Hand-over after the visit to a maker of carton-feeding machines.

They drive small belts with open-loop steppers that lose steps unnoticed. They want a closed-loop geared stepper motor in the NEMA 17 frame, 10,000 a year.

**Work.** 3 Nm continuous, 5 Nm for moments, and 70 rpm at light load. The ratio is 13.73:1, because their controller is set to it. Backlash at the shaft may be 1 degree. The belt pulls 100 N across the middle of the shaft, and fitting the pulley pushes 50 N inward at its tip. Nothing has to be held when the power is off.

**Fits.**
- Their plate has a 22 mm hole for a 2 mm high pilot, and four M3 screws on a 28 mm circle.
- The pulley needs an 8 mm shaft, 20 mm long, with a flat 15 mm long and 7 mm across.
- Service wants to swap the motor alone, on the standard NEMA 17 face: pilot 22 x 2 mm, M3 on a 31 mm square.

**Driver.** Their driver stays. It runs two phases at 24 V and 1.68 A, in full steps of 1.8 degrees, and closes its loop on the motor's angle: 1,000 lines, 5 V, RS-422. About 10 W at standstill is acceptable. It takes a 15-pin D plug and a four-pole power plug, on 300 mm cables. A 30 N tug on a cable must not reach the connections.

**Room.** 42 mm square, and 115 mm behind the plate, cable bends included. On one side only, things may reach 35 mm from the axis. Mass is at most 800 g.

**Surroundings.** Indoors, dry, paper dust, up to 40 °C, IP40.

**Cost.** They compare us with imports, so we need a factory cost of about 45 euros.

---

**What 5 Nm asks of a 42 mm frame**

1. **Load cases.** I assume 80% gear efficiency. The motor then owes 3 / (13.73 × 0.8) = 0.27 Nm continuously and 0.46 Nm at the peak. The shaft also takes 100 N at 10 mm ahead of the plate and 50 N inward.

2. **Two planetary stages.** An ordinary gear pair is simpler. Inside 2 mm walls, though, a coaxial wheel beside an 8.5 mm pinion has a radius of only 10.5 mm, so one tooth carries 5,000 / 10.5 = 476 N. With three planets on an 8 mm radius, each pin carries 5,000 / (3 × 8) = 208 N and each tooth contact about 104 N before losses. A single stage loses too: with a 17-tooth sun it needs a ring of 216 teeth, 108 mm across at module 0.5.

3. **Teeth that assemble.** Suns have 17 teeth, planets 14 and the ring 46, so the ratio is (1 + 46/17)² = 13.73. Three equally spaced planets need (17 + 46) / 3 to be whole, and it is 21. A ring of 45 would fail this. Both stages share tooth data, so one planet serves six times and one broach cuts the ring right through. The cost aim decides that.

4. **Pins and carriers.** Planets run on hardened 3 mm rollers. At 208 N, 2.55 mm from the carrier, bending is 530 / 2.65 = 200 MPa. The output carrier is 4.2 mm thick and sits on a 19-tooth spline, whose flanks see about 37 MPa if two thirds of the teeth carry. The first carrier carries less, is 3 mm thick, and floats in its meshes.

**A gearbox that comes off the motor**

5. **The ring is the housing.** A toothed insert in a cast case would add a part and a fit. The ring is 36 mm outside. The motor's M3 counterbores reach in to 18.8 mm from the axis, so their screws stay reachable beside the closed gearbox.

6. **A separate adapter.** A square flange on the ring would mean turning the ring from stock over 50 mm across. Instead a 4.5 mm die-cast plate joins the round ring to the NEMA 17 face. Four screws free the motor, and the gearbox stays shut.

7. **Shaft support within 13 mm.** Two 8 x 19 x 6 bearings sit either side of a 1 mm shoulder in the cap, 7 mm between centres. The belt loads the front one with 100 × 18 / 7 = 257 N and the rear one with 157 N; this size is rated at about 2.2 kN. An inward push passes through circlip and shim to the front bearing and the shoulder.

8. **Cap screws.** Four M2.5 screws on a 28 mm circle hold 5 Nm by friction. At a coefficient of 0.15 each needs 5,000 / 14 / 0.15 / 4 = 595 N, or 176 MPa in its thread; class 8.8 yields at 640 MPa.

**Half a newton metre from 29 mm of steel**

9. **Stack length.** I estimate 0.48 to 0.52 Nm of holding torque for a 29 mm stack. A 20 mm stack would give about 0.34 Nm in proportion, short of the 0.46 Nm peak. On this guess the 29 mm stack only just reaches that peak, which a sample must show, and it cannot start against it.

10. **Steps.** Fifty rotor teeth give 1.8 degrees. Eight poles stand 45 degrees apart, which is 6.25 tooth pitches, so neighbouring poles are a quarter pitch off and form two phases. Two rotor stacks sit half a pitch apart on either side of a bought neodymium ring.

11. **A 0.06 mm air gap.** Torque depends on it. The stator's bore and corners are finished in one holding, and the bells centre on those corners with 0.02 mm of play. The rotor is ground on its own shaft.

12. **Winding.** Four coils of 33 turns in series give 4 × 0.45 = 1.8 ohms. The wire is 0.355 mm; the winding needle's 1.3 mm path limits how much copper fits. Moulded nylon liners, 0.88 mm thick at the root, let the needle wind straight onto the stator.

13. **Rotor end float.** A wave washer presses the rotor back with 10 N. The front spacer is picked in 0.1 mm grades to suit each gauged stator. A shoulder stops the rotor after 0.3 mm, half of the code disc's 0.6 mm of room on each side.

**Feedback and cables that add no length**

14. **Encoder on the motor's tail.** On the output shaft it would see backlash, but the driver needs the motor's angle. A 25 mm glass disc runs in a forked reader. Two dowels, in holes reamed from the bearing's bore, locate the board.

15. **Cables leave forward.** A 7 mm cable going straight back and bent at four times its diameter adds at least 28 mm to a 103 mm body, past the limit. A hood on one flat side sends both cables forward above the motor. Ribs in the hood and on a saddle bite 0.4 mm into each jacket. Both cables unplug inside.

**Making, at 10,000 a year**

- Cap: 6061-T6, turned and milled. Ring: tempered 42CrMo4, turned, broached and nickel-plated.
- Output shaft: 42CrMo4, turned, hobbed, hardened and ground.
- Suns and planets: 16MnCr5, hobbed and case-hardened. Carriers: sintered steel, with reamed pin holes.
- Thrust washer: stamped spring steel.
- Adapter, bells and encoder cover: die-cast A380 with draft; fits, seats and screw holes are machined.
- Laminations: 0.5 mm M400-50A, stamped and interlocked in the die.
- Motor shaft: 303 stainless. Spacers: brass. Encoder hub: 6061-T6. All turned.
- Insulators: moulded PA6. Hood and saddle: moulded PA6-GF30. Grommet: moulded NBR.
- Boards: FR4. Bought: bearings, rollers, magnet, disc, reader, line driver, connectors, label, screws.

**Assembly**

1. Finish the stator stack, push in the insulators, wind, and solder on the junction board.
2. Press both rotor stacks onto the shaft with the magnet bonded between them, grind, then add spacers and bearings.
3. Put bearings and output shaft into the cap; fit shim and circlip, then the ring.
4. Add planets, first carrier, planets, grease and thrust washer. Close with the adapter and run in.
5. Close the motor with four tie screws, magnetise it and bond on the pinion.
6. Turn the output shaft while the gearbox goes on, then tighten four M3 screws.
7. Fit disc, motor leads, encoder board, cover, saddle, grommet and hood.

**Check against the brief**

- 3 Nm continuous: to be tested for heat; it needs 0.27 Nm of about 0.5, or of 0.71 × 0.48 = 0.34 between full steps.
- 5 Nm for moments: missed from rest, otherwise to be tested. The motor's margin over 0.46 Nm is thin, and tooth roots see an estimated 190 MPa. Between full steps the pull drops to 0.71 of the holding torque: 0.71 × 0.48 × 13.73 × 0.8 = 3.7 Nm. The stack must grow to about 29 × 5 / 3.7 = 39 mm, which takes 10 of the 12 mm and, at about 10 g of iron and copper per millimetre, 100 of the 110 g still free. That is tight on a guessed torque: a sample must show that one magnet can feed it, with its heat and the gears' load in a jam.
- 70 rpm at light load: to be tested with the longer stack, which raises the motor's back-voltage; the rotor turns at 961 rpm on 24 V.
- Ratio: met, 13.73.
- Backlash: to be tested with real tolerances. On nominal sizes, mesh and pin play give (0.05 + 0.04) / 8 rad = 0.64 degrees, plus 0.17 from the first stage: 0.8 degrees.
- 100 N and 50 N on the shaft: met, 257 N on the worst bearing against 2.2 kN, and 50 / (π × 7.8 × 0.2) = 10 MPa on the circlip's groove in hardened steel.
- Plate, pulley and NEMA 17 faces: met. Both pilots are 21.96 x 2 mm, with M3 on a 28 mm circle and a 31 mm square. The 8 mm shaft stands 20 mm out of the mounting face, the first 3 mm taken by pilot and circlip, and its flat is 15 mm long and 7 mm across. Motor swap: met, four screws, turned with an L-key in the 30 mm between plate and adapter; the new motor must come with its pinion bonded on.
- Driver: met for 1.8 degrees, 1.68 A, 1,000 lines, 5 V, RS-422, plugs and cable length. The reader alone gives one wire a channel, and RS-422 needs a pair, so a line driver sits on the back of the encoder board.
- About 10 W: met cold with the 29 mm stack only, 2 × 1.68² × 1.8 = 10.2 W. Missed hot: about 13 W with the copper at 100 °C, unless the driver lowers its standstill current. The 39 mm stack lengthens each turn from 82 to 102 mm and misses cold too. With 2.37 × 102 / 82 = 2.95 ohms hot, the current must come down to 1.3 A, as 2 × 1.3² × 2.95 = 10 W; can their driver do it?
- Room: met, 42 mm square, 103 mm behind the plate (113 mm with the 39 mm stack), 31 mm from the axis at the hood, if the cables are led forward along the motor; they are drawn loose, and arch higher.
- Mass: met as drawn, about 690 g estimated. With the 39 mm stack it is about 790 g, so a sample must be weighed.
- 40 °C, IP40, paper dust and the 30 N tug: missed at 40 °C by the connectors inside, otherwise to be tested. IP40 covers no dust, so a sample must run in it. The case may reach about 90 °C. That burns at a touch, and the 42 mm square has no room for a guard: the machine's own covers must keep hands off, and be closed in the heat test. The label on the ring therefore carries the hot-surface sign, and tells service to let the motor cool before it is swapped. The JST connectors inside are rated to 85 °C only: types good for the copper's 100 °C must replace them.
- No holding without power: met; there is no brake, and a load can turn the shaft back.
- 45 euros: not costed; the parts must be priced at 10,000 a year before release. The shared planets, single broached ring, castings and sintered carriers serve it.

Trade-offs I accept: the encoder cannot see backlash. Run-out and fits use about 0.04 mm of the air gap.

Two risks stay open. The motor can hold about 5.7 Nm at the output, above the gears' 5 Nm, so the driver must limit current where the output can jam. With the 39 mm stack it holds 5.7 × 39 / 29 = 7.7 Nm, and such a limit would take away the 5 Nm start, so the gears must be proved for 7.7 Nm. The tightest pins, 0.015 mm over their holes, make the carrier yield slightly round them. Carriers pressed at that limit must be checked for cracks, and the holes widened if any show.

The model below still has the 29 mm stack and the full standstill current. I hold back its release for the stack with its gears, the connectors, the carriers and the cost, and for the buyer's answers on the current and the machine's covers.

design.py (build123d, millimetres) builds the pieces and their assembly, and ends with product, the parts list, where each made piece names the folder of its shop programs. Its other words: bodies: what moves as one, the first standing still; joins: how the copies of a body hold; joints: a tree, each at 0 in the pose drawn; flexible: thin and springy; couples: gears, screws, belts and cables; cables: drawn only; order: each copy with the way it comes from, and how far; show: about six seconds of the product at work; stands: false if it is held, hung or bolted down; mounted: what a wall, door or bench holds; planet: wheels on a carrier; in_place: wound, tied or threaded where it sits; yearly: how many are made in a year; spec: the ratings, loads, sizes and flows of such a product; drives: what moves each axis; tools: tool points with their payload; tolerances: datums, sizes and fits that matter, by piece. Part 1 of 2:

FILE: design.py
"""Closed-loop geared stepper actuator: NEMA 17 hybrid motor, 13.73:1 planetary gearbox, 1000-line encoder."""

import math

from build123d import *


# Round pieces are built along their own Z. A station is a distance behind the mounting face.

# ---- Frame (NEMA 17)
FRAME = 42.0
FRAME_CORNER = 3.8
SCREW_SQUARE = 31.0
AXIS_HEIGHT = FRAME / 2
PILOT_D, PILOT_H = 22.0, 2.0  # NEMA 17 pilot, on the motor and on the gearbox
SPIGOT_PLAY = 0.04  # off the diameter of each pilot and spigot
EDGE = 0.3
GAP = 0.1  # least room between neighbours
M3, M25, M16 = 3.0, 2.5, 1.6
PITCH = {M3: 0.5, M25: 0.45, M16: 0.35}
CLEARANCE = {M3: 3.4, M25: 2.7, M16: 1.8}

# ---- Gearing: two equal stages in one ring
MODULE, PRESSURE_ANGLE = 0.5, 20.0
SUN_TEETH, PLANET_TEETH, RING_TEETH = 17, 14, 46
SUN_SHIFT, PLANET_SHIFT = 0.3, 0.25  # the ring has the planets' shift
BACKLASH = 0.05  # in each mesh
SUN_TIP_D, PLANET_TIP_D = 9.7, 8.1
SUN_ROOT_D, PLANET_ROOT_D = MODULE * (SUN_TEETH - 2.5 + 2 * SUN_SHIFT), MODULE * (PLANET_TEETH - 2.5 + 2 * PLANET_SHIFT)
RING_TIP_D, RING_ROOT_D = 22.5, 24.4
ROOT_ROUND = 0.12  # height of the rounded floor of a tooth gap
PLANETS, PIN_CIRCLE = 3, 16.0
PLANET_W, PLANET_BORE = 4.8, 3.04
TOOTH_LEAD, SUN_LEAD = 0.3, 0.5  # chamfers on the tooth ends that slide into mesh
PIN_D, PIN_HOLE, PIN_EDGE = 3.0, 2.985, 0.2  # rollers sorted to 0/-0.002, pressed into H6 holes
CARRIER_D, FIRST_CARRIER_T, OUTPUT_CARRIER_T = 22.0, 3.0, 4.2
FIRST_PIN_L, OUTPUT_PIN_L = FIRST_CARRIER_T + PLANET_W, OUTPUT_CARRIER_T + PLANET_W
GEAR_PLAY = 0.15  # on each side of a planet
PINION_W, PINION_GAP = 6.0, 0.7  # the gap lets the first carrier float
SUN_SHANK_D, SUN_GRIP = 6.0, 0.08  # knurled
SUN_W = PLANET_W + GEAR_PLAY
THRUST_D, THRUST_BORE, THRUST_T = 22.2, 10.5, 0.3
STAGE_RATIO = 1 + RING_TEETH / SUN_TEETH  # 13.73 for both stages
OUTPUT_TURN = 90.0  # one output pin stands under the shaft's flat

# ---- Gearbox housing
GEARBOX_D = 36.0
CAP_T, RING_L, ADAPTER_T = 7.0, 23.5, 4.5
MOUNT_CIRCLE, MOUNT_MOUTH = 28.0, 3.3  # four countersunk M3 mounting holes; the four cap screws lie between them
POCKET_W, POCKET_DEPTH, POCKET_FLARE = 5.2, 4.5, 0.6
CAP_SPIGOT_H, ADAPTER_SPIGOT_H = 4.0, 1.3  # both centre on the ring's tooth tips
SPIGOT_D = RING_TIP_D - SPIGOT_PLAY
CAP_SHOULDER_D = 17.0  # between the bearings
RING_PHASE = 90 / RING_TEETH  # keeps the screw holes off the tooth gaps
RING_THREAD = 5.8  # blind, at both ends; the cap screws' holes stop short of the planets' tracks
RING_SCREW_CIRCLE, RING_SCREW_L, RING_SINK_D, RING_SINK = 30.0, 6.0, 5.0, 2.7  # they close the gearbox from behind
ADAPTER_W, ADAPTER_CORNER_D, ADAPTER_BLEND, ADAPTER_EDGE = 41.0, 53.0, 2.0, 0.5
ADAPTER_BORE, ADAPTER_RECESS = 12.0, 2.2
COUNTERBORE_D, COUNTERBORE_DEPTH = 6.2, 3.0  # the M3 heads lie flush
CAP_SCREW_L, ADAPTER_SCREW_L = 8.0, 5.0  # adapter and tie screws share a hole, 1.5 apart
LOCK_WASHER = (2.6, 4.6, 0.6)
LABEL_T, LABEL_W, LABEL_FROM, LABEL_SPAN, LABEL_STATION = 0.1, 17.5, 102.0, 120.0, 11.0

# ---- Output shaft
SHAFT_D, SHAFT_OUT, SHAFT_TIP = 8.0, 20.0, 0.6
FLAT_L, FLAT_ACROSS = 15.0, 7.0
OUTPUT_BEARING = (8.0, 19.0, 6.0, 11.5)  # 698-2RS: bore, outside, width, inner ring
CAP_SEAT_D = OUTPUT_BEARING[1] - 0.005  # K7; the shaft is j5 in the inner rings
SEAL_D, SEAL_BORE, SEAL_T = 16.8, 10.6, 0.6
SHIM_D, SHIM_T = 10.0, 0.2  # its thickness is chosen to take out the shaft's end play
CLIP_T, GROOVE_D, GROOVE_W = 0.8, 7.6, 0.9  # DIN 471 for an 8 mm shaft
CLIP_D, CLIP_OFFSET, CLIP_GAP, CLIP_EYE_D, CLIP_EYE_R, CLIP_EYE_ANGLE = 10.4, 0.4, 2.6, 1.5, 5.4, 33.0
CLIP_LUG_R, CLIP_LUG_ANGLE = 6.8, 43.0
SPLINE_TEETH, SPLINE_D, SPLINE_BORE, SPLINE_GRIP = 19, 9.7, 8.5, 0.02  # of the gears' module, tight on its tips; 37 MPa on the flanks at 5 Nm
SPLINE_ROOT_D = MODULE * (SPLINE_TEETH - 2.5)
SPLINE_COLLAR_D, SPLINE_COLLAR_T = MODULE * (SPLINE_TEETH + 2), 0.5  # stops the carrier on one side and bears on the rear bearing on the other

# ---- Stator
SHEET = 0.5
STATOR_SHEETS = 58  # the die trims their count, so that the stack is within half a sheet of its length
STATOR_L = STATOR_SHEETS * SHEET
STATOR_CORNER_D = 50.0
ROTOR_D, AIR_GAP = 25.0, 0.06  # between the honed stator and the ground rotor
STATOR_BORE = ROTOR_D + 2 * AIR_GAP
POLES, POLE_TEETH, POLE_W = 8, 6, 4.4
SLOT_FLOOR, YOKE_INSIDE, SLOT_MOUTH, SLOT_CORNER = 14.0, 18.5, 1.3, 0.3
NOTCH_D, NOTCH_SINK = 0.95, 0.15  # gaps between the teeth of rotor and poles
TIE_HOLE = 3.2
LOCK_D, LOCK_H = 1.5, 0.25  # half-sheared interlocks
STATOR_LOCK_R, STATOR_LOCK_ANGLE = 21.7, 32.0
LINER_T, LINER_L, LINER_DRAFT = 0.88, 14.0, 0.5
FLANGE_T, FLANGE_BORE, FLANGE_W = 0.8, 26.8, 37.6
FENCE_T, FENCE_H, FENCE_DRAFT = 0.9, 4.4, 1.0  # outer wall and inner lips that hold the end turns
LIP_INSIDE, LIP_W = 13.6, 6.2
POST_D, PEG_D, PEG_H, PEG_CIRCLE = 2.2, 1.2, 0.9, 36.6
COIL_INSIDE, COIL_W, COIL_T, COIL_CORNER = 14.9, 2.6, 2.4, 0.4  # 33 turns of 0.355 wire in six layers; the needle's way stays as wide as the slot's mouth
JUNCTION_W, JUNCTION_BORE, JUNCTION_T, PEG_HOLE = 37.2, 20.6, 0.8, 1.3
TAIL_R, TAIL_SPREAD, TAIL_HOLE, WIRE_D = 16.2, 0.9, 0.6, 0.355  # where a coil's two ends rise to the board
TOP_POLE, TOP_TAIL = POLES // 4, (4.7, 12.1)  # the top coil's ends rise beside the socket
LEAD_SOCKET, LEAD_SOCKET_Y = (11.95, 5.0, 6.6), 15.85  # JST PH, four poles, top entry, surface mount
LEAD_PLUG, LEAD_PLUG_SEAT = (9.8, 4.0, 6.85), 1.75  # JST PHR-4
LEADS, LEAD_PITCH, LEAD_D = 4, 2.0, 1.1

# ---- Rotor
ROTOR_TEETH, ROTOR_SHEETS = 50, 26  # sheets in each of the two stacks
ROTOR_LOCK_CIRCLE = 16.0
MAGNET_D, MAGNET_SEAT_D = 23.0, 8.0  # its seat is a collar, against which both stacks stop
MAGNET_T = STATOR_L - 2 * ROTOR_SHEETS * SHEET
MOTOR_SHAFT_D, ROTOR_SEAT_D, ROTOR_GRIP = 5.0, 6.5, 0.09  # each stack has a knurled seat of its own
ROTOR_FLAT = 6.0  # across the flat that clocks both stacks
PINION_SEAT_D, PINION_FLAT = 4.0, 3.5
TAIL_FLAT, TAIL_FLAT_L = 4.6, 7.0  # for the encoder hub's set screw
BOND_GAP = 0.04  # on the diameter of a bonded seat
MOTOR_BEARING = (5.0, 16.0, 5.0, 8.5)  # 625-ZZ
JOURNAL_D, BELL_SEAT_D = MOTOR_SHAFT_D + 0.005, MOTOR_BEARING[1] + 0.01  # k5 and H7: the outer rings slide
SHIELD_D = 13.2
SPACER_D, SPACER_BORE, SPACER_L = 7.5, 5.05, 2.2  # between the shaft's shoulders and the bearings
SPACER_STEP, SPACER_RANGE = 0.1, 0.3  # grades of the front spacer: it is as much longer or shorter as the gauged stator, and so sets preload and end float
BEARING_FROM = EDGE + SPACER_L  # from the stack's end to a bearing
BEARING_TO = BEARING_FROM + MOTOR_BEARING[2]
WAVE_D, WAVE_BORE, WAVE_T, WAVE_ROOM, WAVE_PRESS = 14.3, 10.9, 0.15, 1.0, 0.5  # 10 N hold the rotor back against the rear bell
WAVE_SEAT_D, END_FLOAT = 14.8, 0.3  # the seat lets the pressed washer spread; a shoulder round it stops a knock forward within half of the code disc's room

# ---- End bells
FRONT_BELL_L, REAR_BELL_L = 9.0, 10.0
OUTSIDE_DRAFT, CORE_DRAFT, ADAPTER_DRAFT = 0.75, 3.0, 2.0  # for the dies
BELL_LIP_H, BELL_LIP_FROM = 1.0, 15.0  # corner lips that centre a bell on the stator
REGISTER_PLAY = 0.02  # of the lips on the stack's ground corners
BELL_ROOM_W, BELL_ROOM_CORNER, CAST_FILLET = 38.6, 2.0, 0.8
BELL_ROOM_DEPTH = 6.5
BOSS_D, BOSS_FROM = 19.6, 2.0
FRONT_HOLE, REAR_HOLE = 9.0, 12.5
REAR_BELL_EDGE = 0.6
TIE_SCREW_L, TIE_SINK_D = 40.0, 5.8
COVER_PILOT_D, COVER_PILOT_H = 37.0, 1.0
STUD_D, STUD_H, STUD_SQUARE, STUD_DRAFT, STUD_THREAD = 5.0, 10.0, 22.0, 1.5, 6.0  # posts for board and cover
DOWEL_D, DOWEL_L, DOWEL_OUT, DOWEL_SPAN = 2.0, 6.0, 2.0, 31.0  # in two more posts; they locate the encoder board
DOWEL_GROOVE, DOWEL_DEPTH, DOWEL_SEAT = 0.25, 4.5, 2.05  # grooved pins, which grip the posts' reamed holes; the seats are drilled in the board
DOWEL_GRIP = 0.04  # what is left of a dowel's swollen half once it is pressed in
WINDOW_W, WINDOW_FROM = 14.2, 12.3  # the motor's socket looks through the rear bell
HOOD_SEAT = 20.5  # milled flat on bell and cover, above the axis

# ---- Encoder; heights are behind the rear bell's face
HUB_D, HUB_L, HUB_BORE, HUB_FROM = 11.0, 4.5, 5.02, 1.5
HUB_NOSE = REAR_BELL_L + HUB_FROM - BEARING_TO  # stops on the rear bearing's inner ring, and so sets the disc's height
HUB_SPIGOT_H, SET_SCREW_L = 1.5, 3.0
DISC_D, DISC_BORE, DISC_T = 25.0, 8.0, 0.5
SHAFT_TAIL = 8.0
READER_W, READER_FROM, READER_TO, READER_H, READER_GAP, READER_THROAT = 10.8, 7.5, 15.0, 7.6, 1.7, 13.0
READER_PINS, READER_PITCH, READER_PIN_R, READER_PIN_D, READER_HOLE = 4, 2.0, 13.2, 0.5, 0.8
READER_PEG_D, READER_PEG_SPAN, READER_PEG_R = 1.5, 9.0, 9.0  # two pegs, a push fit in the board
BOARD_W, BOARD_H, BOARD_EARS, BOARD_T, BOARD_CORNER, BOARD_NOTCH = 28.4, 30.0, 35.6, 1.6, 1.0, 6.8
SOCKET = (10.75, 4.05, 4.25)  # JST GH, six poles, side entry
SOCKET_MOUTH, CORES, CORE_PITCH, CORE_D = 14.0, 6, 1.25, 0.8
PLUG = (8.75, 5.7, 2.6)  # JST GHR-06V-S without its latch
PLUG_DEPTH, PLUG_GRIP = 3.2, 0.04
LINE_DRIVER, DRIVER_LEADS, DRIVER_PITCH, DRIVER_LEAD = (9.9, 3.9, 1.7), 8, 1.27, (0.4, 6.0, 0.2)  # SOIC-16; each lead is drawn right across
BOARD_SCREW_L, COVER_SCREW_L = 6.0, 12.0
COVER_L, COVER_EDGE = 20.0, 1.5
COVER_WALL, COVER_ROOM_CORNER, COVER_DRAFT = 2.0, 2.6, 2.0
COVER_ROOM_W = COVER_PILOT_D + 0.3
TUBE_D, TUBE_HOLE, COVER_SINK_D, COVER_SINK = 7.0, 2.9, 5.5, 2.5
CORE_SLOT_W, CORE_SLOT_L, CORE_SLOT_FLOOR = 10.0, 16.0, 17.0

# ---- Cable hood
HOOD_W, HOOD_L, HOOD_H = 31.4, 28.5, 10.5
HOOD_TOP_W, SHOULDER_FROM, SHOULDER_H, HOOD_CORNER, HOOD_BLEND = 17.4, 12.4, 7.0, 1.5, 0.5
HOOD_WALL, HOOD_DRAFT, HOOD_BOSS, HOOD_FILLET = 1.5, 1.0, 4.6, 0.5
HOOD_SCREW_X, HOOD_SCREW_INSET, HOOD_SCREW_SEAT, HOOD_SINK_D, HOOD_SCREW_L = 13.0, 2.5, 6.6, 3.4, 10.0
HOOD_THREAD = 4.0
ENCODER_CABLE_D, MOTOR_CABLE_D, CABLE_X, CABLE_H = 7.0, 6.0, 4.7, 4.4
GROMMET_W, GROMMET_H = 18.4, 9.1
GROMMET_L, GROMMET_COLLAR, GROMMET_SQUEEZE, GROMMET_SLIT = 3.6, 1.0, 0.4, 1.0
RIB_T, RIB_PITCH, RIB_BITE = 1.2, 3.6, 0.4  # two ribs in the hood and two on the saddle clamp both jackets
SADDLE_W, SADDLE_T, SADDLE_FROM = 21.6, CABLE_H - ENCODER_CABLE_D / 2, GROMMET_L + GAP
SADDLE_PEG_D, SADDLE_PEG_H, SADDLE_PEG_X, SADDLE_HOLE, SADDLE_HOLE_DEPTH = 2.0, 1.8, 9.5, 2.1, 2.1  # they take the pull into the rear bell
JACKET_IN = 11.5  # how far the jackets reach into the hood
D_PLUG_AT, MOTOR_PLUG_AT = (100.0, 52.0), (132.0, 54.0)
D_PLUG, MOTOR_PLUG = (33.0, 38.0, 15.0), (20.0, 24.0, 10.0)

# ---- Stations
RING_REAR = CAP_T + RING_L
MOTOR_FACE = RING_REAR + ADAPTER_T
STATOR_FRONT = MOTOR_FACE + FRONT_BELL_L
STATOR_REAR = STATOR_FRONT + STATOR_L
STATOR_MIDDLE = STATOR_FRONT + STATOR_L / 2
MOTOR_REAR = STATOR_REAR + REAR_BELL_L
CAP_REAR = CAP_T + CAP_SPIGOT_H
OUTPUT_CARRIER_REAR = CAP_REAR + SPLINE_COLLAR_T + OUTPUT_CARRIER_T
SECOND_PLANET_REAR = OUTPUT_CARRIER_REAR + GEAR_PLAY + PLANET_W
FIRST_CARRIER_REAR = SECOND_PLANET_REAR + GEAR_PLAY + FIRST_CARRIER_T
FIRST_PLANET_REAR = FIRST_CARRIER_REAR + GEAR_PLAY + PLANET_W
PINION_REAR = FIRST_CARRIER_REAR + PINION_GAP + PINION_W
SHAFT_END = MOTOR_REAR + SHAFT_TAIL

UP = (Align.CENTER, Align.CENTER, Align.MIN)
DOWN = (Align.CENTER, Align.CENTER, Align.MAX)
POLE_ANGLE = 360 / POLES
TOOTH_ANGLE = 360 / ROTOR_TEETH


def polar(radius, angle):
    return radius * math.cos(math.radians(angle)), radius * math.sin(math.radians(angle))


def ring_of(diameter, count, start=0.0):
    return [polar(diameter / 2, start + k * 360 / count) for k in range(count)]


def square_of(side):
    return [(side / 2, side / 2), (-side / 2, side / 2), (-side / 2, -side / 2), (side / 2, -side / 2)]


TIE_SPOTS = square_of(SCREW_SQUARE)
MOUNT_SPOTS, CAP_SCREW_SPOTS = ring_of(MOUNT_CIRCLE, 4, 45), ring_of(MOUNT_CIRCLE, 4)
RING_SCREW_SPOTS = ring_of(RING_SCREW_CIRCLE, 4)
PIN_SPOTS = ring_of(PIN_CIRCLE, PLANETS)
POST_SPOTS = ring_of(PEG_CIRCLE, POLES, POLE_ANGLE / 2)
PEG_SPOTS = [(x, y) for x, y in POST_SPOTS if abs(x) > abs(y)]
TAIL_SPOTS = [[polar(math.hypot(TAIL_R, TAIL_SPREAD), k * POLE_ANGLE + math.degrees(math.atan2(side * TAIL_SPREAD, TAIL_R))) for side in (-1, 1)] for k in range(POLES)]
TAIL_SPOTS[TOP_POLE] = [(side * TOP_TAIL[0], TOP_TAIL[1]) for side in (1, -1)]
STATOR_LOCKS, ROTOR_LOCKS = ring_of(2 * STATOR_LOCK_R, 4, STATOR_LOCK_ANGLE), ring_of(ROTOR_LOCK_CIRCLE, 4)
STUD_SPOTS = square_of(STUD_SQUARE)
BOARD_SPOTS, COVER_SPOTS = STUD_SPOTS[0::2], STUD_SPOTS[1::2]
READER_PIN_SPOTS = [((k - (READER_PINS - 1) / 2) * READER_PITCH, -READER_PIN_R) for k in range(READER_PINS)]
READER_PEG_SPOTS = [(side * READER_PEG_SPAN / 2, -READER_PEG_R) for side in (-1, 1)]
DOWEL_SPOTS = ring_of(DOWEL_SPAN, 2)
CABLE_SPOTS = [(-CABLE_X, ENCODER_CABLE_D), (CABLE_X, MOTOR_CABLE_D)]
SADDLE_PEG_SPOTS = [(side * SADDLE_PEG_X, SADDLE_FROM + RIB_PITCH) for side in (-1, 1)]
HOOD_SCREW_SPOTS = [(x, y) for y in (HOOD_SCREW_INSET, HOOD_L - HOOD_SCREW_INSET) for x in (-HOOD_SCREW_X, HOOD_SCREW_X)]
COVER_HOOD_HOLE = HOOD_L - HOOD_SCREW_INSET - REAR_BELL_L
POLE_NOTCHES = [polar(STATOR_BORE / 2 + NOTCH_SINK, p * POLE_ANGLE + (k + 1 - POLE_TEETH / 2) * TOOTH_ANGLE) for p in range(POLES) for k in range(POLE_TEETH - 1)]
# A quarter of a pitch off the bore's flat: two stacks that face away from each other stand half a pitch apart.
ROTOR_NOTCHES = ring_of(ROTOR_D - 2 * NOTCH_SINK, ROTOR_TEETH, TOOTH_ANGLE / 4)


# ---------------------------------------------------------------- Shared sketches
def half_tooth(teeth, shift, radius, extra):
    """Half the angle that an involute tooth spans at that radius; extra thickens it on the pitch circle."""
    pressure, pitch_r = math.radians(PRESSURE_ANGLE), MODULE * teeth / 2
    thickness = MODULE * (math.pi / 2 + 2 * shift * math.tan(pressure)) + extra
    roll = math.acos(min(1.0, pitch_r * math.cos(pressure) / radius))
    return math.degrees(thickness / (2 * pitch_r) + math.tan(pressure) - pressure - math.tan(roll) + roll)


def gear_sketch(teeth, shift, inner_d, outer_d, internal=False, extra=-BACKLASH / 2):
    """Involute teeth with one on +X. For an internal gear it is the opening, with a gap on +X."""
    low = inner_d / 2 + (0 if internal else ROOT_ROUND)
    high = outer_d / 2 - (ROOT_ROUND / 2 if internal else 0)
    start = max(low, MODULE * teeth / 2 * math.cos(math.radians(PRESSURE_ANGLE)))
    flank = [(r, half_tooth(teeth, shift, r, extra)) for r in (start + (high - start) * f for f in (0, 0.15, 0.5, 1))]
    foot, tip, pitch = flank[0][1], flank[-1][1], 360 / teeth
    with BuildSketch() as sketch:
        with BuildLine():
            for middle in (k * pitch for k in range(teeth)):
                for side in (-1, 1):
                    Spline([polar(r, middle + side * half) for r, half in flank])
                    if start > low:
                        Line(polar(low, middle + side * foot), polar(start, middle + side * foot))
                ThreePointArc(polar(high, middle - tip), polar(outer_d / 2, middle), polar(high, middle + tip))
                ThreePointArc(polar(low, middle + foot), polar(inner_d / 2, middle + pitch / 2), polar(low, middle + pitch - foot))
        make_face()
    return sketch.sketch


def sun_sketch():
    return gear_sketch(SUN_TEETH, SUN_SHIFT, SUN_ROOT_D, SUN_TIP_D)


def ring_opening():
    return gear_sketch(RING_TEETH, PLANET_SHIFT, RING_TIP_D, RING_ROOT_D, internal=True, extra=BACKLASH / 2).rotate(Axis.Z, RING_PHASE)


def spline_opening(stock=0.0):
    """The output carrier's bore, flank on flank with the shaft; stock is left on its diameters."""
    return gear_sketch(SPLINE_TEETH, 0, SPLINE_BORE - 2 * ROOT_ROUND - stock, SPLINE_D - SPLINE_GRIP - stock, extra=-BACKLASH / 2 - stock).rotate(Axis.Z, -OUTPUT_TURN)


def flatted(diameter, across):
    """A circle with a flat toward +Y."""
    with BuildSketch() as sketch:
        Circle(diameter / 2)
        with Locations((0, across - diameter / 2)):
            Rectangle(diameter, diameter, align=(Align.CENTER, Align.MIN), mode=Mode.SUBTRACT)
    return sketch.sketch


def cut_square(width, corner):
    """The frame's outline: a square with its corners cut at 45 degrees."""
    with BuildSketch() as sketch:
        Rectangle(width, width)
        chamfer(sketch.vertices(), corner)
    return sketch.sketch


def octagon(width, corner=0.0):
    with BuildSketch() as sketch:
        RegularPolygon(width / 2, POLES, major_radius=False, rotation=POLE_ANGLE / 2)
        if corner:
            fillet(sketch.vertices(), corner)
    return sketch.sketch


def slot_corners(inset=0.0):
    """A winding slot that lies about +X, between two poles, or its lining's face."""
    half = math.radians(POLE_ANGLE / 2)
    floor, side, yoke = SLOT_FLOOR + inset, POLE_W / 2 + inset, YOKE_INSIDE - inset
    at_floor = (floor, (floor * math.sin(half) - side) / math.cos(half))
    at_yoke = (yoke * math.cos(half) + side * math.sin(half), yoke * math.sin(half) - side * math.cos(half))
    return [(at_floor[0], -at_floor[1]), (at_yoke[0], -at_yoke[1]), (yoke / math.cos(half), 0), at_yoke, at_floor]


def slot_sketch(inset=0.0):
    with BuildSketch() as sketch:
        Polygon(*slot_corners(inset), align=None)
        fillet(sketch.vertices(), SLOT_CORNER)
    return sketch.sketch


def turned(profile):
    """A half section of (radius, height) points, ready to revolve about Z."""
    with BuildSketch(Plane.XZ) as sketch:
        with BuildLine():
            Polyline(profile, close=True)
        make_face()
    return sketch.sketch


def tooth_leads(tip_d, lead, *ends):
    """Rings that chamfer a gear's tooth ends: each end is its height and the way, 1 or -1, that it looks."""
    r = tip_d / 2
    with BuildPart() as part:
        for z, way in ends:
            revolve(turned([(r - lead - GAP, z + way * GAP), (r + GAP, z + way * GAP), (r + GAP, z - way * (lead + GAP))]), Axis.Z)
    return part.part


def tube(bore, outside, length):
    with BuildPart() as part:
        Cylinder(outside / 2, length, align=UP)
        Cylinder(bore / 2, length, align=UP, mode=Mode.SUBTRACT)
    return part.part


# ---------------------------------------------------------------- Gearbox
def make_output_cap():
    """Z = 0 is the mounting face."""
    rim, pilot, spigot = GEARBOX_D / 2, (PILOT_D - SPIGOT_PLAY) / 2, SPIGOT_D / 2
    seat, shoulder, width = CAP_SEAT_D / 2, CAP_SHOULDER_D / 2, OUTPUT_BEARING[2]
    with BuildPart() as part:
        revolve(turned([
            (seat + EDGE, PILOT_H), (pilot - EDGE, PILOT_H), (pilot, PILOT_H - EDGE), (pilot, 0), (rim - EDGE, 0), (rim, -EDGE),
            (rim, EDGE - CAP_T), (rim - EDGE, -CAP_T), (spigot, -CAP_T), (spigot, EDGE - CAP_REAR), (spigot - EDGE, -CAP_REAR),
            (seat + EDGE, -CAP_REAR), (seat, EDGE - CAP_REAR), (seat, width - CAP_REAR), (shoulder, width - CAP_REAR),
            (shoulder, PILOT_H - width), (seat, PILOT_H - width), (seat, PILOT_H - EDGE)]), Axis.Z)
        with BuildSketch():  # screw pockets, open and flared at the rim
            with PolarLocations(MOUNT_CIRCLE / 2, 4):
                Circle(POCKET_W / 2)
                half, reach = POCKET_W / 2, rim - MOUNT_CIRCLE / 2
                flare = [(0, half), (reach - 2 * POCKET_FLARE, half), (reach, half + POCKET_FLARE)]
                Polygon(*[(x, -y) for x, y in flare], *flare[::-1], align=None)
        extrude(amount=-POCKET_DEPTH, mode=Mode.SUBTRACT)
        with Locations(*CAP_SCREW_SPOTS):
            Hole(CLEARANCE[M25] / 2)
        with Locations(*MOUNT_SPOTS):
            CounterSinkHole(M3 / 2, MOUNT_MOUTH / 2, counter_sink_angle=90)
    return part.part


def make_ring_gear():
    """Z = 0 lies on the adapter."""
    with BuildPart() as part:
        Cylinder(GEARBOX_D / 2, RING_L, align=UP)
        Hole(RING_TIP_D / 2)
        chamfer(part.edges().filter_by(GeomType.CIRCLE), EDGE)
        extrude(ring_opening(), RING_L, dir=(0, 0, 1), mode=Mode.SUBTRACT)
        with Locations(*[(x, y, RING_L) for x, y in CAP_SCREW_SPOTS], *RING_SCREW_SPOTS):
            Hole(M25 / 2, RING_THREAD)
    return part.part


def adapter_plate():
    with BuildPart() as part:
        with BuildSketch() as outline:
            Rectangle(ADAPTER_W, ADAPTER_W)
            Circle(ADAPTER_CORNER_D / 2, mode=Mode.INTERSECT)
            fillet(outline.vertices(), ADAPTER_BLEND)
        extrude(amount=ADAPTER_T, taper=ADAPTER_DRAFT)
        chamfer(part.edges().group_by(Axis.Z)[-1], ADAPTER_EDGE)
    return part.part


def make_adapter():
    """Z = 0 lies on the motor's face."""
    top = ADAPTER_T + ADAPTER_SPIGOT_H
    with BuildPart() as part:
        add(adapter_plate())
        Cylinder(SPIGOT_D / 2, top, align=UP)
        chamfer(part.edges().group_by(Axis.Z)[-1], EDGE)
        revolve(turned([(0, 0), (PILOT_D / 2 + EDGE, 0), (PILOT_D / 2, EDGE), (PILOT_D / 2, ADAPTER_RECESS),
                        (ADAPTER_BORE / 2, ADAPTER_RECESS), (ADAPTER_BORE / 2, top), (0, top)]), Axis.Z, mode=Mode.SUBTRACT)
        with Locations(*[(x, y, ADAPTER_T) for x, y in TIE_SPOTS]):
            CounterBoreHole(CLEARANCE[M3] / 2, COUNTERBORE_D / 2, COUNTERBORE_DEPTH)
        with Locations(*[Location((x, y, 0), (180, 0, 0)) for x, y in RING_SCREW_SPOTS]):
            CounterBoreHole(CLEARANCE[M25] / 2, RING_SINK_D / 2, RING_SINK)
    return part.part


def make_output_shaft():
    """Z = 0 is the gearbox's mounting face; the flat looks to +Y."""
    r, groove = SHAFT_D / 2, PILOT_H + SHIM_T + CLIP_T
    seat, collar, stop = SPLINE_D / 2, SPLINE_COLLAR_D / 2, OUTPUT_CARRIER_T - OUTPUT_CARRIER_REAR
    with BuildPart() as part:
        with BuildSketch(Plane.XY.offset(-CAP_REAR)):  # the spline, topped where the carrier sits
            add(gear_sketch(SPLINE_TEETH, 0, SPLINE_ROOT_D, SPLINE_COLLAR_D + GAP))
        extrude(amount=CAP_REAR - OUTPUT_CARRIER_REAR)
        revolve(turned([(0, -CAP_REAR), (collar, -CAP_REAR), (collar, stop), (seat, stop), (seat, EDGE - OUTPUT_CARRIER_REAR),
                        (seat - EDGE, -OUTPUT_CARRIER_REAR), (0, -OUTPUT_CARRIER_REAR)]), Axis.Z, mode=Mode.INTERSECT)
        revolve(turned([
            (0, SHAFT_OUT), (r - SHAFT_TIP, SHAFT_OUT), (r, SHAFT_OUT - SHAFT_TIP), (r, groove), (GROOVE_D / 2, groove),
            (GROOVE_D / 2, groove - GROOVE_W), (r, groove - GROOVE_W), (r, -CAP_REAR), (0, -CAP_REAR)]), Axis.Z)
        with Locations((0, FLAT_ACROSS - r, SHAFT_OUT)):
            Box(SHAFT_D, r, FLAT_L, align=(Align.CENTER, Align.MIN, Align.MAX), mode=Mode.SUBTRACT)
    return part.part


def carrier_plate(thickness):
    """The pins go in from the top face, until the flat ram lands on it."""
    with BuildPart() as part:
        Cylinder(CARRIER_D / 2, thickness, align=UP)
        with Locations(*[(x, y, thickness) for x, y in PIN_SPOTS]):
            CounterSinkHole(PIN_HOLE / 2, PIN_D / 2 + EDGE, counter_sink_angle=90)
    return part.part


def make_output_carrier():
    with BuildPart() as part:
        add(carrier_plate(OUTPUT_CARRIER_T))
        extrude(spline_opening(), OUTPUT_CARRIER_T, dir=(0, 0, 1), mode=Mode.SUBTRACT)
    return part.part


def make_first_carrier():
    with BuildPart() as part:
        add(carrier_plate(FIRST_CARRIER_T))
        with Locations((0, 0, FIRST_CARRIER_T)):
            CounterSinkHole((SUN_SHANK_D - SUN_GRIP) / 2, SUN_SHANK_D / 2 + EDGE, counter_sink_angle=90)
    return part.part


def make_second_sun():  # its knurled shank is pressed into the first carrier
    with BuildPart() as part:
        Cylinder(SUN_SHANK_D / 2, FIRST_CARRIER_T, align=UP)
        chamfer(part.edges().group_by(Axis.Z)[0], EDGE)
        extrude(Pos(0, 0, FIRST_CARRIER_T) * sun_sketch(), SUN_W, dir=(0, 0, 1))
        add(tooth_leads(SUN_TIP_D, TOOTH_LEAD, (FIRST_CARRIER_T + SUN_W, 1)), mode=Mode.SUBTRACT)
    return part.part


def make_planet():
    with BuildPart() as part:
        extrude(gear_sketch(PLANET_TEETH, PLANET_SHIFT, PLANET_ROOT_D, PLANET_TIP_D), PLANET_W, dir=(0, 0, 1))
        add(tooth_leads(PLANET_TIP_D, TOOTH_LEAD, (0, -1), (PLANET_W, 1)), mode=Mode.SUBTRACT)
        Hole(PLANET_BORE / 2)
    return part.part


def make_pinion():  # first sun, with a D bore
    with BuildPart() as part:
        extrude(sun_sketch(), PINION_W, dir=(0, 0, 1))
        add(tooth_leads(SUN_TIP_D, SUN_LEAD, (PINION_W, 1)), mode=Mode.SUBTRACT)
        extrude(flatted(PINION_SEAT_D + BOND_GAP, PINION_FLAT + BOND_GAP), PINION_W, mode=Mode.SUBTRACT)
    return part.part


def make_thrust_washer():
    return tube(THRUST_BORE, THRUST_D, THRUST_T)


# ---------------------------------------------------------------- Motor
def lamination(outline, locks, end):
    """One sheet. Its half-sheared pegs enter the next; the sheet at the end of a stack has holes for them."""
    with BuildPart() as part:
        extrude(outline, SHEET, dir=(0, 0, 1))
        with Locations(*locks):
            if not end:
                Cylinder(LOCK_D / 2, SHEET + LOCK_H, align=UP)
            Cylinder(LOCK_D / 2, SHEET if end else LOCK_H, align=UP, mode=Mode.SUBTRACT)
    return part.part


def stator_sketch():
    with BuildSketch() as sketch:
        Rectangle(FRAME, FRAME)
        Circle(STATOR_CORNER_D / 2, mode=Mode.INTERSECT)
        Circle(STATOR_BORE / 2, mode=Mode.SUBTRACT)
        with PolarLocations(0, POLES, POLE_ANGLE / 2):  # winding slots and their mouths
            add(slot_sketch(), mode=Mode.SUBTRACT)
            Rectangle(SLOT_FLOOR + 1, SLOT_MOUTH, align=(Align.MIN, Align.CENTER), mode=Mode.SUBTRACT)
        with Locations(*POLE_NOTCHES):
            Circle(NOTCH_D / 2, mode=Mode.SUBTRACT)
        with Locations(*TIE_SPOTS):
            Circle(TIE_HOLE / 2, mode=Mode.SUBTRACT)
    return sketch.sketch


def rotor_bore():  # bites on the knurl, and lies on the flat
    return flatted(ROTOR_SEAT_D - ROTOR_GRIP, ROTOR_FLAT - ROTOR_GRIP / 2)


def rotor_sketch():
    with BuildSketch() as sketch:
        Circle(ROTOR_D / 2)
        add(rotor_bore(), mode=Mode.SUBTRACT)
        with Locations(*ROTOR_NOTCHES):
            Circle(NOTCH_D / 2, mode=Mode.SUBTRACT)
    return sketch.sketch


def make_stator_lamination():
    return lamination(stator_sketch(), STATOR_LOCKS, end=False)


def make_stator_end_lamination():
    return lamination(stator_sketch(), STATOR_LOCKS, end=True)


def make_rotor_lamination():
    return lamination(rotor_sketch(), ROTOR_LOCKS, end=False)


def make_rotor_end_lamination():
    return lamination(rotor_sketch(), ROTOR_LOCKS, end=True)


def slot_prisms(inset, start, end, grow=0.0):
    """All eight slots between two heights; their faces lie inset further in, and grow more at the end."""
    with BuildPart() as part:
        for k in range(POLES):
            for z, inward in ((start, inset), (end, inset + grow)):
                with BuildSketch(Plane.XY.offset(z)):
                    add(slot_sketch(inward), rotation=(k + 0.5) * POLE_ANGLE)
            loft(ruled=True)
    return part.part


def make_insulator():
    """Z = 0 lies on the stack's end; the slot liners reach into it."""
    lean, high = LINER_L * math.tan(math.radians(LINER_DRAFT)), FENCE_H - FLANGE_T
    with BuildPart() as fence:
        with Locations((0, 0, FLANGE_T)):
            add(extrude(octagon(FLANGE_W), high, taper=FENCE_DRAFT, mode=Mode.PRIVATE))
            add(extrude(octagon(FLANGE_W - 2 * FENCE_T), high, taper=-FENCE_DRAFT, mode=Mode.PRIVATE), mode=Mode.SUBTRACT)
    with BuildPart() as part:
        extrude(octagon(FLANGE_W), FLANGE_T)
        Cylinder(FLANGE_BORE / 2, FLANGE_T, align=UP, mode=Mode.SUBTRACT)
        add(slot_prisms(0, 0, -LINER_L, lean))
        add(slot_prisms(LINER_T, 0, -LINER_L, -lean), mode=Mode.SUBTRACT)
        add(slot_prisms(LINER_T, 0, FLANGE_T), mode=Mode.SUBTRACT)
        with BuildSketch(Plane.XY.offset(FLANGE_T)):  # the winding needle's way
            with PolarLocations(SLOT_FLOOR, POLES, POLE_ANGLE / 2):
                Rectangle(4 * LINER_T, SLOT_MOUTH)
        extrude(amount=-FLANGE_T - LINER_L, taper=-LINER_DRAFT, mode=Mode.SUBTRACT)
        add(fence.part)
        with BuildSketch(Plane.XY.offset(FLANGE_T)):  # lips inside the end turns, and posts for the board
            with PolarLocations(LIP_INSIDE + FENCE_T / 2, POLES):
                Rectangle(FENCE_T, LIP_W)
            with Locations(*POST_SPOTS):
                Circle(POST_D / 2)
        extrude(amount=high, taper=FENCE_DRAFT)
        with Locations(*[(x, y, FENCE_H) for x, y in PEG_SPOTS]):
            Cylinder(PEG_D / 2, PEG_H, align=UP)
    return part.part


def make_coil():
    """Wound about Z, long along Y."""
    width, length = POLE_W + 2 * LINER_T, STATOR_L + 2 * (FLANGE_T + COIL_CORNER)
    with BuildPart() as part:
        with BuildSketch():
            RectangleRounded(width + 2 * COIL_T, length + 2 * COIL_T, COIL_CORNER + COIL_T)
            RectangleRounded(width, length, COIL_CORNER, mode=Mode.SUBTRACT)
        extrude(amount=COIL_W)
    return part.part


def make_junction_board():  # joins the coils into two phases and carries their socket
    with BuildPart() as part:
        extrude(octagon(JUNCTION_W, BELL_ROOM_CORNER), JUNCTION_T)
        Hole(JUNCTION_BORE / 2)
        with Locations(*PEG_SPOTS):
            Hole(PEG_HOLE / 2)
        with Locations(*[spot for ends in TAIL_SPOTS for spot in ends]):
            Hole(TAIL_HOLE / 2)
    return part.part


# Lengths along the motor shaft, from its rear end
SEAT_FROM, SEAT_TO = SHAFT_END - STATOR_REAR - EDGE, SHAFT_END - STATOR_FRONT + EDGE
COLLAR_FROM = SHAFT_END - STATOR_MIDDLE - MAGNET_T / 2
COLLAR_TO = COLLAR_FROM + MAGNET_T
NOSE_FROM = SHAFT_END - PINION_REAR


def make_motor_shaft():
    """Z = 0 is the rear end; the flats for hub, stacks and pinion all look to +Y."""
    r, seat, collar, nose, tip = JOURNAL_D / 2, ROTOR_SEAT_D / 2, MAGNET_SEAT_D / 2, PINION_SEAT_D / 2, NOSE_FROM + PINION_W
    with BuildPart() as part:
        revolve(turned([
            (0, 0), (r - EDGE, 0), (r, EDGE), (r, SEAT_FROM), (seat - EDGE, SEAT_FROM), (seat, SEAT_FROM + EDGE), (seat, COLLAR_FROM),
            (collar - EDGE, COLLAR_FROM), (collar, COLLAR_FROM + EDGE), (collar, COLLAR_TO - EDGE), (collar - EDGE, COLLAR_TO),
            (seat, COLLAR_TO), (seat, SEAT_TO - EDGE), (seat - EDGE, SEAT_TO), (r, SEAT_TO), (r, NOSE_FROM - EDGE / 2), (r - EDGE / 2, NOSE_FROM),
            (nose, NOSE_FROM), (nose, tip - EDGE), (nose - EDGE, tip), (0, tip)]), Axis.Z)
        for height, start, end in ((TAIL_FLAT - MOTOR_SHAFT_D / 2, 0, TAIL_FLAT_L), (ROTOR_FLAT - seat, SEAT_FROM, SEAT_TO), (PINION_FLAT - nose, NOSE_FROM, tip)):
            with Locations((0, height, start)):
                Box(MAGNET_SEAT_D, collar, end - start, align=(Align.CENTER, Align.MIN, Align.MIN), mode=Mode.SUBTRACT)
    return part.part


def make_rotor_spacer():
    return tube(SPACER_BORE, SPACER_D, SPACER_L)


def bell_lips(register):
    with BuildSketch() as sketch:
        add(cut_square(FRAME, FRAME_CORNER))
        Rectangle(FRAME, 2 * BELL_LIP_FROM, mode=Mode.SUBTRACT)
        Rectangle(2 * BELL_LIP_FROM, FRAME, mode=Mode.SUBTRACT)
        Circle(register / 2, mode=Mode.SUBTRACT)
    return sketch.sketch


def bell_shell(length):
    """What both bells share, as cast. Z = 0 lies on the stator."""
    with BuildPart() as room:  # for the end turns, round the bearing's boss
        extrude(octagon(BELL_ROOM_W, BELL_ROOM_CORNER), BELL_ROOM_DEPTH, taper=CORE_DRAFT)
        with BuildSketch(Plane.XY.offset(BOSS_FROM)):
            Circle(BOSS_D / 2)
        extrude(amount=BELL_ROOM_DEPTH, taper=-CORE_DRAFT, mode=Mode.SUBTRACT)
        fillet(room.edges().group_by(Axis.Z)[-1], CAST_FILLET)
    with BuildPart() as part:
        extrude(cut_square(FRAME, FRAME_CORNER), length, taper=OUTSIDE_DRAFT)
        extrude(bell_lips(STATOR_CORNER_D + REGISTER_PLAY), BELL_LIP_H, dir=(0, 0, -1))
        add(room.part, mode=Mode.SUBTRACT)
    return part.part


# A bell's bore from the stator outward: each diameter, and the depth to which it runs
FRONT_BORE = [(BELL_SEAT_D, BEARING_TO + END_FLOAT), (WAVE_SEAT_D, BEARING_TO + WAVE_ROOM), (FRONT_HOLE, FRONT_BELL_L + PILOT_H)]
REAR_BORE = [(BELL_SEAT_D, BEARING_TO), (REAR_HOLE, REAR_BELL_L + COVER_PILOT_H)]


def bell_bore(steps):
    """Half section of a bell's bore, with a lead-in for its 625 bearing."""
    profile = [(0, BOSS_FROM), (BELL_SEAT_D / 2 + EDGE, BOSS_FROM), (BELL_SEAT_D / 2, BOSS_FROM + EDGE)]
    for (diameter, depth), (following, _) in zip(steps, [*steps[1:], (0, 0)]):
        profile += [(diameter / 2, depth), (following / 2, depth)]
    return turned(profile)


def make_front_bell():
    with BuildPart() as part:
        add(bell_shell(FRONT_BELL_L))
        with Locations((0, 0, FRONT_BELL_L)):
            Cylinder((PILOT_D - SPIGOT_PLAY) / 2, PILOT_H, align=UP)
        chamfer(part.edges().group_by(Axis.Z)[-1], EDGE)
        revolve(bell_bore(FRONT_BORE), Axis.Z, mode=Mode.SUBTRACT)
        with Locations(*TIE_SPOTS):
            Hole(M3 / 2)
    return part.part


def socket_window():
    """Cored through the rear bell, flush with the top wall of its room."""
    with BuildPart() as part:
        with BuildSketch():
            with Locations((0, WINDOW_FROM)):
                Rectangle(WINDOW_W, BELL_ROOM_W / 2 - WINDOW_FROM, align=(Align.CENTER, Align.MIN))
        extrude(amount=REAR_BELL_L + COVER_PILOT_H, taper=CORE_DRAFT)
        fillet(part.edges().filter_by(lambda edge: abs((edge % 0.5).Z) > 0.9), CAST_FILLET)
    return part.part


def rear_bell_casting():
    with BuildPart() as part:
        add(bell_shell(REAR_BELL_L))
        chamfer(part.edges().group_by(Axis.Z)[-1], REAR_BELL_EDGE)
        with BuildSketch(Plane.XY.offset(REAR_BELL_L).rotated((0, 0, 90))):
            Circle(COVER_PILOT_D / 2)
        extrude(amount=COVER_PILOT_H, taper=CORE_DRAFT)
        with BuildSketch(Plane.XY.offset(REAR_BELL_L + STUD_H)):
            with Locations(*STUD_SPOTS, *DOWEL_SPOTS):
                Circle(STUD_D / 2)
        extrude(amount=-STUD_H, taper=-STUD_DRAFT)
        pilot_face = part.faces().filter_by(Axis.Z).sort_by_distance((0, 0, REAR_BELL_L + COVER_PILOT_H))[0]
        fillet([edge for foot in pilot_face.inner_wires() for edge in foot.edges()], CAST_FILLET)
        add(socket_window(), mode=Mode.SUBTRACT)
    return part.part


def make_rear_bell():
    with BuildPart() as part:
        add(rear_bell_casting())
        revolve(bell_bore(REAR_BORE), Axis.Z, mode=Mode.SUBTRACT)
        with Locations(*[(x, y, REAR_BELL_L) for x, y in TIE_SPOTS]):
            CounterBoreHole(TIE_HOLE / 2, TIE_SINK_D / 2, COUNTERBORE_DEPTH)
        with Locations(*[(x, y, REAR_BELL_L + STUD_H) for x, y in STUD_SPOTS]):
            Hole(M25 / 2, STUD_THREAD)
        with Locations(*[(x, y, REAR_BELL_L + STUD_H) for x, y in DOWEL_SPOTS]):
            CounterSinkHole(DOWEL_D / 2, DOWEL_D / 2 + EDGE, DOWEL_DEPTH, 90)
        with Locations((0, HOOD_SEAT)):
            Box(FRAME, FRAME, 3 * REAR_BELL_L, align=(Align.CENTER, Align.MIN, Align.CENTER), mode=Mode.SUBTRACT)
        with Locations(*[Location((x, HOOD_SEAT, z), (-90, 0, 0)) for x, z in SADDLE_PEG_SPOTS]):
            Hole(SADDLE_HOLE / 2, SADDLE_HOLE_DEPTH)
        with Locations(*[Location((x, HOOD_SEAT, HOOD_SCREW_INSET), (-90, 0, 0)) for x in (-HOOD_SCREW_X, HOOD_SCREW_X)]):
            Hole(M16 / 2, HOOD_THREAD)
    return part.part


# ---------------------------------------------------------------- Encoder and hood
def make_encoder_hub():
    """Z = 0 lies on the bearing's inner ring."""
    with BuildPart() as part:
        Cylinder(SPACER_D / 2, HUB_NOSE, align=UP)
        with Locations((0, 0, HUB_NOSE)):
            Cylinder(HUB_D / 2, HUB_L, align=UP)
            Cylinder((DISC_BORE - BOND_GAP) / 2, HUB_L + HUB_SPIGOT_H, align=UP)
        Hole(HUB_BORE / 2)
        chamfer(part.edges().group_by(Axis.Z)[0] + part.edges().group_by(Axis.Z)[-1], EDGE)
        with Locations(Location((0, HUB_D / 2, HUB_NOSE + HUB_L / 2), (-90, 0, 0))):
            Hole(M25 / 2, HUB_D / 2)
    return part.part


def make_encoder_board():
    """It slides in toward +Y between the dowels, until the seats in its ears stop on them, before the reader can touch the disc."""
    with BuildPart() as part:
        with BuildSketch() as outline:
            Rectangle(BOARD_W, BOARD_H)
            Rectangle(BOARD_EARS, BOARD_NOTCH, align=(Align.CENTER, Align.MAX))
            with Locations(*square_of(2 * BOARD_NOTCH + BOARD_H)[1::2]):  # room for the cover's tubes
                Rectangle(BOARD_H, BOARD_H, mode=Mode.SUBTRACT)
            fillet(outline.vertices(), BOARD_CORNER)
            with Locations(*[(x, y + DOWEL_SEAT / 2) for x, y in DOWEL_SPOTS]):
                SlotCenterToCenter(DOWEL_SEAT, DOWEL_SEAT, rotation=90, mode=Mode.SUBTRACT)
        extrude(amount=BOARD_T)
        with Locations(*BOARD_SPOTS):
            Hole(CLEARANCE[M25] / 2)
        with Locations(*READER_PIN_SPOTS):
            Hole(READER_HOLE / 2)
        with Locations(*READER_PEG_SPOTS):
            Hole(READER_PEG_D / 2)
    return part.part


def core_slot():
    """The way of the encoder's cores and the motor's leads through the cover's top wall, open toward Z = 0."""
    with BuildPart() as part:
        with BuildSketch():
            with Locations((0, CORE_SLOT_FLOOR)):
                Rectangle(CORE_SLOT_W, CORE_SLOT_W, align=(Align.CENTER, Align.MIN))
        extrude(amount=CORE_SLOT_L, taper=CORE_DRAFT)
        fillet(part.edges().filter_by(Axis.Y).group_by(Axis.Z)[-1], CAST_FILLET)
    return part.part


def encoder_cover_casting():
    """Z = 0 lies on the rear bell."""
    depth = COVER_L - COVER_WALL
    with BuildPart() as room:
        extrude(cut_square(COVER_ROOM_W, COVER_ROOM_CORNER), depth, taper=COVER_DRAFT)
        with BuildSketch(Plane.XY.offset(STUD_H)):  # screw tubes
            with Locations(*COVER_SPOTS):
                Circle(TUBE_D / 2)
        extrude(amount=depth, taper=-CORE_DRAFT, mode=Mode.SUBTRACT)
        fillet(room.edges().filter_by_position(Axis.Z, STUD_H + 1, COVER_L) + room.edges().filter_by_position(Axis.Z, 1, STUD_H - 0.5), CAST_FILLET)
    with BuildPart() as part:
        extrude(cut_square(FRAME, FRAME_CORNER), COVER_L, taper=OUTSIDE_DRAFT)
        fillet(part.edges().group_by(Axis.Z)[-1], COVER_EDGE)
        add(room.part, mode=Mode.SUBTRACT)
        with BuildSketch(Plane.XY.offset(COVER_L)):  # sinks for the screw heads
            with Locations(*COVER_SPOTS):
                Circle(COVER_SINK_D / 2)
        extrude(amount=-COVER_SINK, taper=CORE_DRAFT, mode=Mode.SUBTRACT)
        add(core_slot(), mode=Mode.SUBTRACT)
    return part.part


def make_encoder_cover():
    with BuildPart() as part:
        add(encoder_cover_casting())
        with Locations(*COVER_SPOTS):
            Hole(TUBE_HOLE / 2)
        with Locations((0, HOOD_SEAT)):
            Box(FRAME, FRAME, COVER_L, align=(Align.CENTER, Align.MIN, Align.MIN), mode=Mode.SUBTRACT)
        with Locations(*[Location((x, HOOD_SEAT, COVER_HOOD_HOLE), (-90, 0, 0)) for x in (-HOOD_SCREW_X, HOOD_SCREW_X)]):
            Hole(M16 / 2, HOOD_THREAD)
    return part.part


def arch(width, height):
    """The cable window: flat below, round over both cables, with draft on its sides."""
    with BuildSketch(Plane.XZ) as sketch:
        Trapezoid(width, height, 90 - HOOD_DRAFT, align=(Align.CENTER, Align.MIN))
        fillet(sketch.vertices().group_by(Axis.Y)[-1], height - CABLE_H)
    return sketch.sketch

def hood_block(wall):
    """The hood's outer form, or with a wall its room. Z is up, Y = 0 is the front."""
    lean = wall * math.tan(math.atan2(HOOD_H - SHOULDER_H, SHOULDER_FROM - HOOD_TOP_W / 2) / 2)
    half = [(HOOD_W, 0), (HOOD_W, SHOULDER_H - wall), (SHOULDER_FROM - lean, SHOULDER_H - wall), (HOOD_TOP_W / 2 - lean, HOOD_H - wall)]
    with BuildPart() as part:
        with BuildSketch():
            with Locations((0, HOOD_L / 2)):
                if wall:
                    Rectangle(HOOD_W - 2 * wall, HOOD_L - 2 * wall)
                    with GridLocations(HOOD_W, HOOD_L, 2, 2):  # screw bosses
                        RectangleRounded(2 * HOOD_BOSS, 2 * HOOD_BOSS, HOOD_CORNER, mode=Mode.SUBTRACT)
                else:
                    RectangleRounded(HOOD_W, HOOD_L, HOOD_CORNER)
        extrude(amount=HOOD_H, taper=HOOD_DRAFT)
        with BuildSketch(Plane.XZ):
            Polygon(*half, *[(-x, z) for x, z in half[::-1]], align=None)
        extrude(amount=-HOOD_L, mode=Mode.INTERSECT)
    return part.part


def clamp_ribs(width, root, tip):
    """Half of the cable clamp: two ribs between those heights, notched smaller than the jackets."""
    with BuildPart() as part:
        with BuildSketch(Plane.XY.offset(root)):
            with Locations(*[(0, SADDLE_FROM + k * RIB_PITCH) for k in range(2)]):
                Rectangle(width, RIB_T, align=(Align.CENTER, Align.MIN))
        extrude(amount=tip - root, taper=HOOD_DRAFT)
        with BuildSketch(Plane.XZ):
            for x, d in CABLE_SPOTS:
                with Locations((x, CABLE_H)):
                    Circle(d / 2 - RIB_BITE)
        extrude(amount=-HOOD_L, mode=Mode.SUBTRACT)
    return part.part


def hood_room():
    with BuildPart() as part:
        add(hood_block(HOOD_WALL))
        fillet(part.edges().filter_by_position(Axis.Z, SHOULDER_H - HOOD_WALL - EDGE, HOOD_H).filter_by(lambda edge: abs((edge % 0.5).Z) < 0.9), HOOD_FILLET)
        extrude(arch(GROMMET_W, GROMMET_H - GROMMET_SQUEEZE), HOOD_WALL + HOOD_FILLET + EDGE, dir=(0, 1, 0))
        add(clamp_ribs(HOOD_W, HOOD_H, CABLE_H + GAP), mode=Mode.SUBTRACT)
    return part.part


def make_cable_hood():
    with BuildPart() as part:
        add(hood_block(0))
        fillet(part.edges().filter_by_position(Axis.Z, SHOULDER_H - GAP, HOOD_H + GAP), HOOD_BLEND)
        add(hood_room(), mode=Mode.SUBTRACT)
        for d, start in ((CLEARANCE[M16], 0), (HOOD_SINK_D, HOOD_SCREW_SEAT)):  # screw holes and sinks for their heads
            with BuildSketch(Plane.XY.offset(start)):
                with Locations(*HOOD_SCREW_SPOTS):
                    Circle(d / 2)
            extrude(amount=HOOD_H, taper=-HOOD_DRAFT, mode=Mode.SUBTRACT)
    return part.part


def make_cable_saddle():
    """Z = 0 lies on the rear bell, Y = 0 is the hood's front."""
    with BuildPart() as part:
        with Locations((0, SADDLE_FROM)):
            Box(SADDLE_W, RIB_PITCH + RIB_T, SADDLE_T, align=(Align.CENTER, Align.MIN, Align.MIN))
        add(clamp_ribs(SADDLE_W, SADDLE_T, CABLE_H - GAP))
        with Locations(*SADDLE_PEG_SPOTS):
            Cylinder(SADDLE_PEG_D / 2, SADDLE_PEG_H, align=DOWN)
        chamfer(part.edges().group_by(Axis.Z)[0], EDGE)
    return part.part


def make_grommet():
    """Z is up, Y = 0 is the hood's front; a collar holds it between the hood's wall and the clamp."""
    with BuildPart() as part:
        extrude(arch(GROMMET_W, GROMMET_H), GROMMET_L, dir=(0, 1, 0))
        with Locations((0, HOOD_WALL + GAP, 0)):
            Box(GROMMET_W + 2 * GROMMET_COLLAR, GROMMET_L - HOOD_WALL - GAP, CABLE_H + GROMMET_COLLAR, align=(Align.CENTER, Align.MIN, Align.MIN))
        with BuildSketch(Plane.XZ):
            for x, d in CABLE_SPOTS:
                with Locations((x, CABLE_H)):
                    Circle(d / 2)
                    Rectangle(GROMMET_SLIT, CABLE_H, align=(Align.CENTER, Align.MAX))  # it opens here to go over the cable
        extrude(amount=-GROMMET_L, mode=Mode.SUBTRACT)
    return part.part


# ---------------------------------------------------------------- Bought parts
def socket_screw(d, length):
    """ISO 4762."""
    head, key = {M3: (5.5, 2.5), M25: (4.5, 2.0)}[d]
    with BuildPart() as part:
        Cylinder(head / 2, d, align=UP)
        chamfer(part.edges().group_by(Axis.Z)[-1], d / 10)
        Cylinder(d / 2, length, align=DOWN)
        with BuildSketch(Plane.XY.offset(d)):
            RegularPolygon(key / 2, 6, major_radius=False)
        extrude(amount=-0.55 * d, mode=Mode.SUBTRACT)
    return part.part


def pan_screw(d, length):
    """ISO 7045."""
    head, high = {M25: (5.0, 2.1), M16: (3.2, 1.3)}[d]
    with BuildPart() as part:
        Cylinder(head / 2, high, align=UP)
        fillet(part.edges().group_by(Axis.Z)[-1], high / 2)
        Cylinder(d / 2, length, align=DOWN)
        with BuildSketch(Plane.XY.offset(high)):
            Rectangle(d, d / 4)
            Rectangle(d / 4, d)
        extrude(amount=-high / 2, mode=Mode.SUBTRACT)
    return part.part


def make_set_screw():
    with BuildPart() as part:
        Cylinder(M25 / 2, SET_SCREW_L, align=DOWN)
        chamfer(part.edges().group_by(Axis.Z)[0], EDGE)
        with BuildSketch():
            RegularPolygon(0.65, 6, major_radius=False)
        extrude(amount=-1.2, mode=Mode.SUBTRACT)
    return part.part


def ground_pin(d, length):
    with BuildPart() as part:
        Cylinder(d / 2, length, align=UP)
        chamfer(part.edges().filter_by(GeomType.CIRCLE), PIN_EDGE)
    return part.part


def make_dowel():
    """DIN 1474: three grooves swell its lower half, which grips; the plain half locates."""
    with BuildPart() as part:
        add(ground_pin(DOWEL_D, DOWEL_L))
        Cone(DOWEL_D / 2 - PIN_EDGE, (DOWEL_D + DOWEL_GRIP) / 2, PIN_EDGE, align=UP)
        with Locations((0, 0, PIN_EDGE)):
            Cylinder((DOWEL_D + DOWEL_GRIP) / 2, DOWEL_L / 2 - PIN_EDGE, align=UP)
        with BuildSketch():
            with PolarLocations(DOWEL_D / 2, 3):
                Rectangle(DOWEL_GROOVE, DOWEL_GROOVE, rotation=45)
        extrude(amount=DOWEL_L / 2, mode=Mode.SUBTRACT)
    return part.part


def make_output_inner_ring():
    bore, _, width, ring = OUTPUT_BEARING
    with BuildPart() as part:
        Cylinder(SEAL_BORE / 2 - GAP / 2, width, align=UP)
        with Locations((0, 0, SEAL_T + 2 * GAP)):
            Cylinder(ring / 2, width - 2 * SEAL_T - 4 * GAP, align=UP)
        Hole(bore / 2)
    return part.part


def make_output_outer_ring():
    """With its balls and cage, and a recess for a seal on each side."""
    _, outside, width, ring = OUTPUT_BEARING
    with BuildPart() as part:
        Cylinder(outside / 2, width, align=UP)
        chamfer(part.edges().filter_by(GeomType.CIRCLE), EDGE)
        Hole((ring + GAP) / 2)
        with Locations((0, 0, 0), (0, 0, width)):
            Cylinder(SEAL_D / 2, 2 * (SEAL_T + GAP), mode=Mode.SUBTRACT)
    return part.part


def make_motor_inner_ring():
    bore, _, width, ring = MOTOR_BEARING
    with BuildPart() as part:
        Cylinder(SPACER_D / 2, width, align=UP)
        with Locations((0, 0, SEAL_T + GAP / 2)):
            Cylinder(ring / 2, width - 2 * SEAL_T - GAP, align=UP)
        Hole(bore / 2)
    return part.part
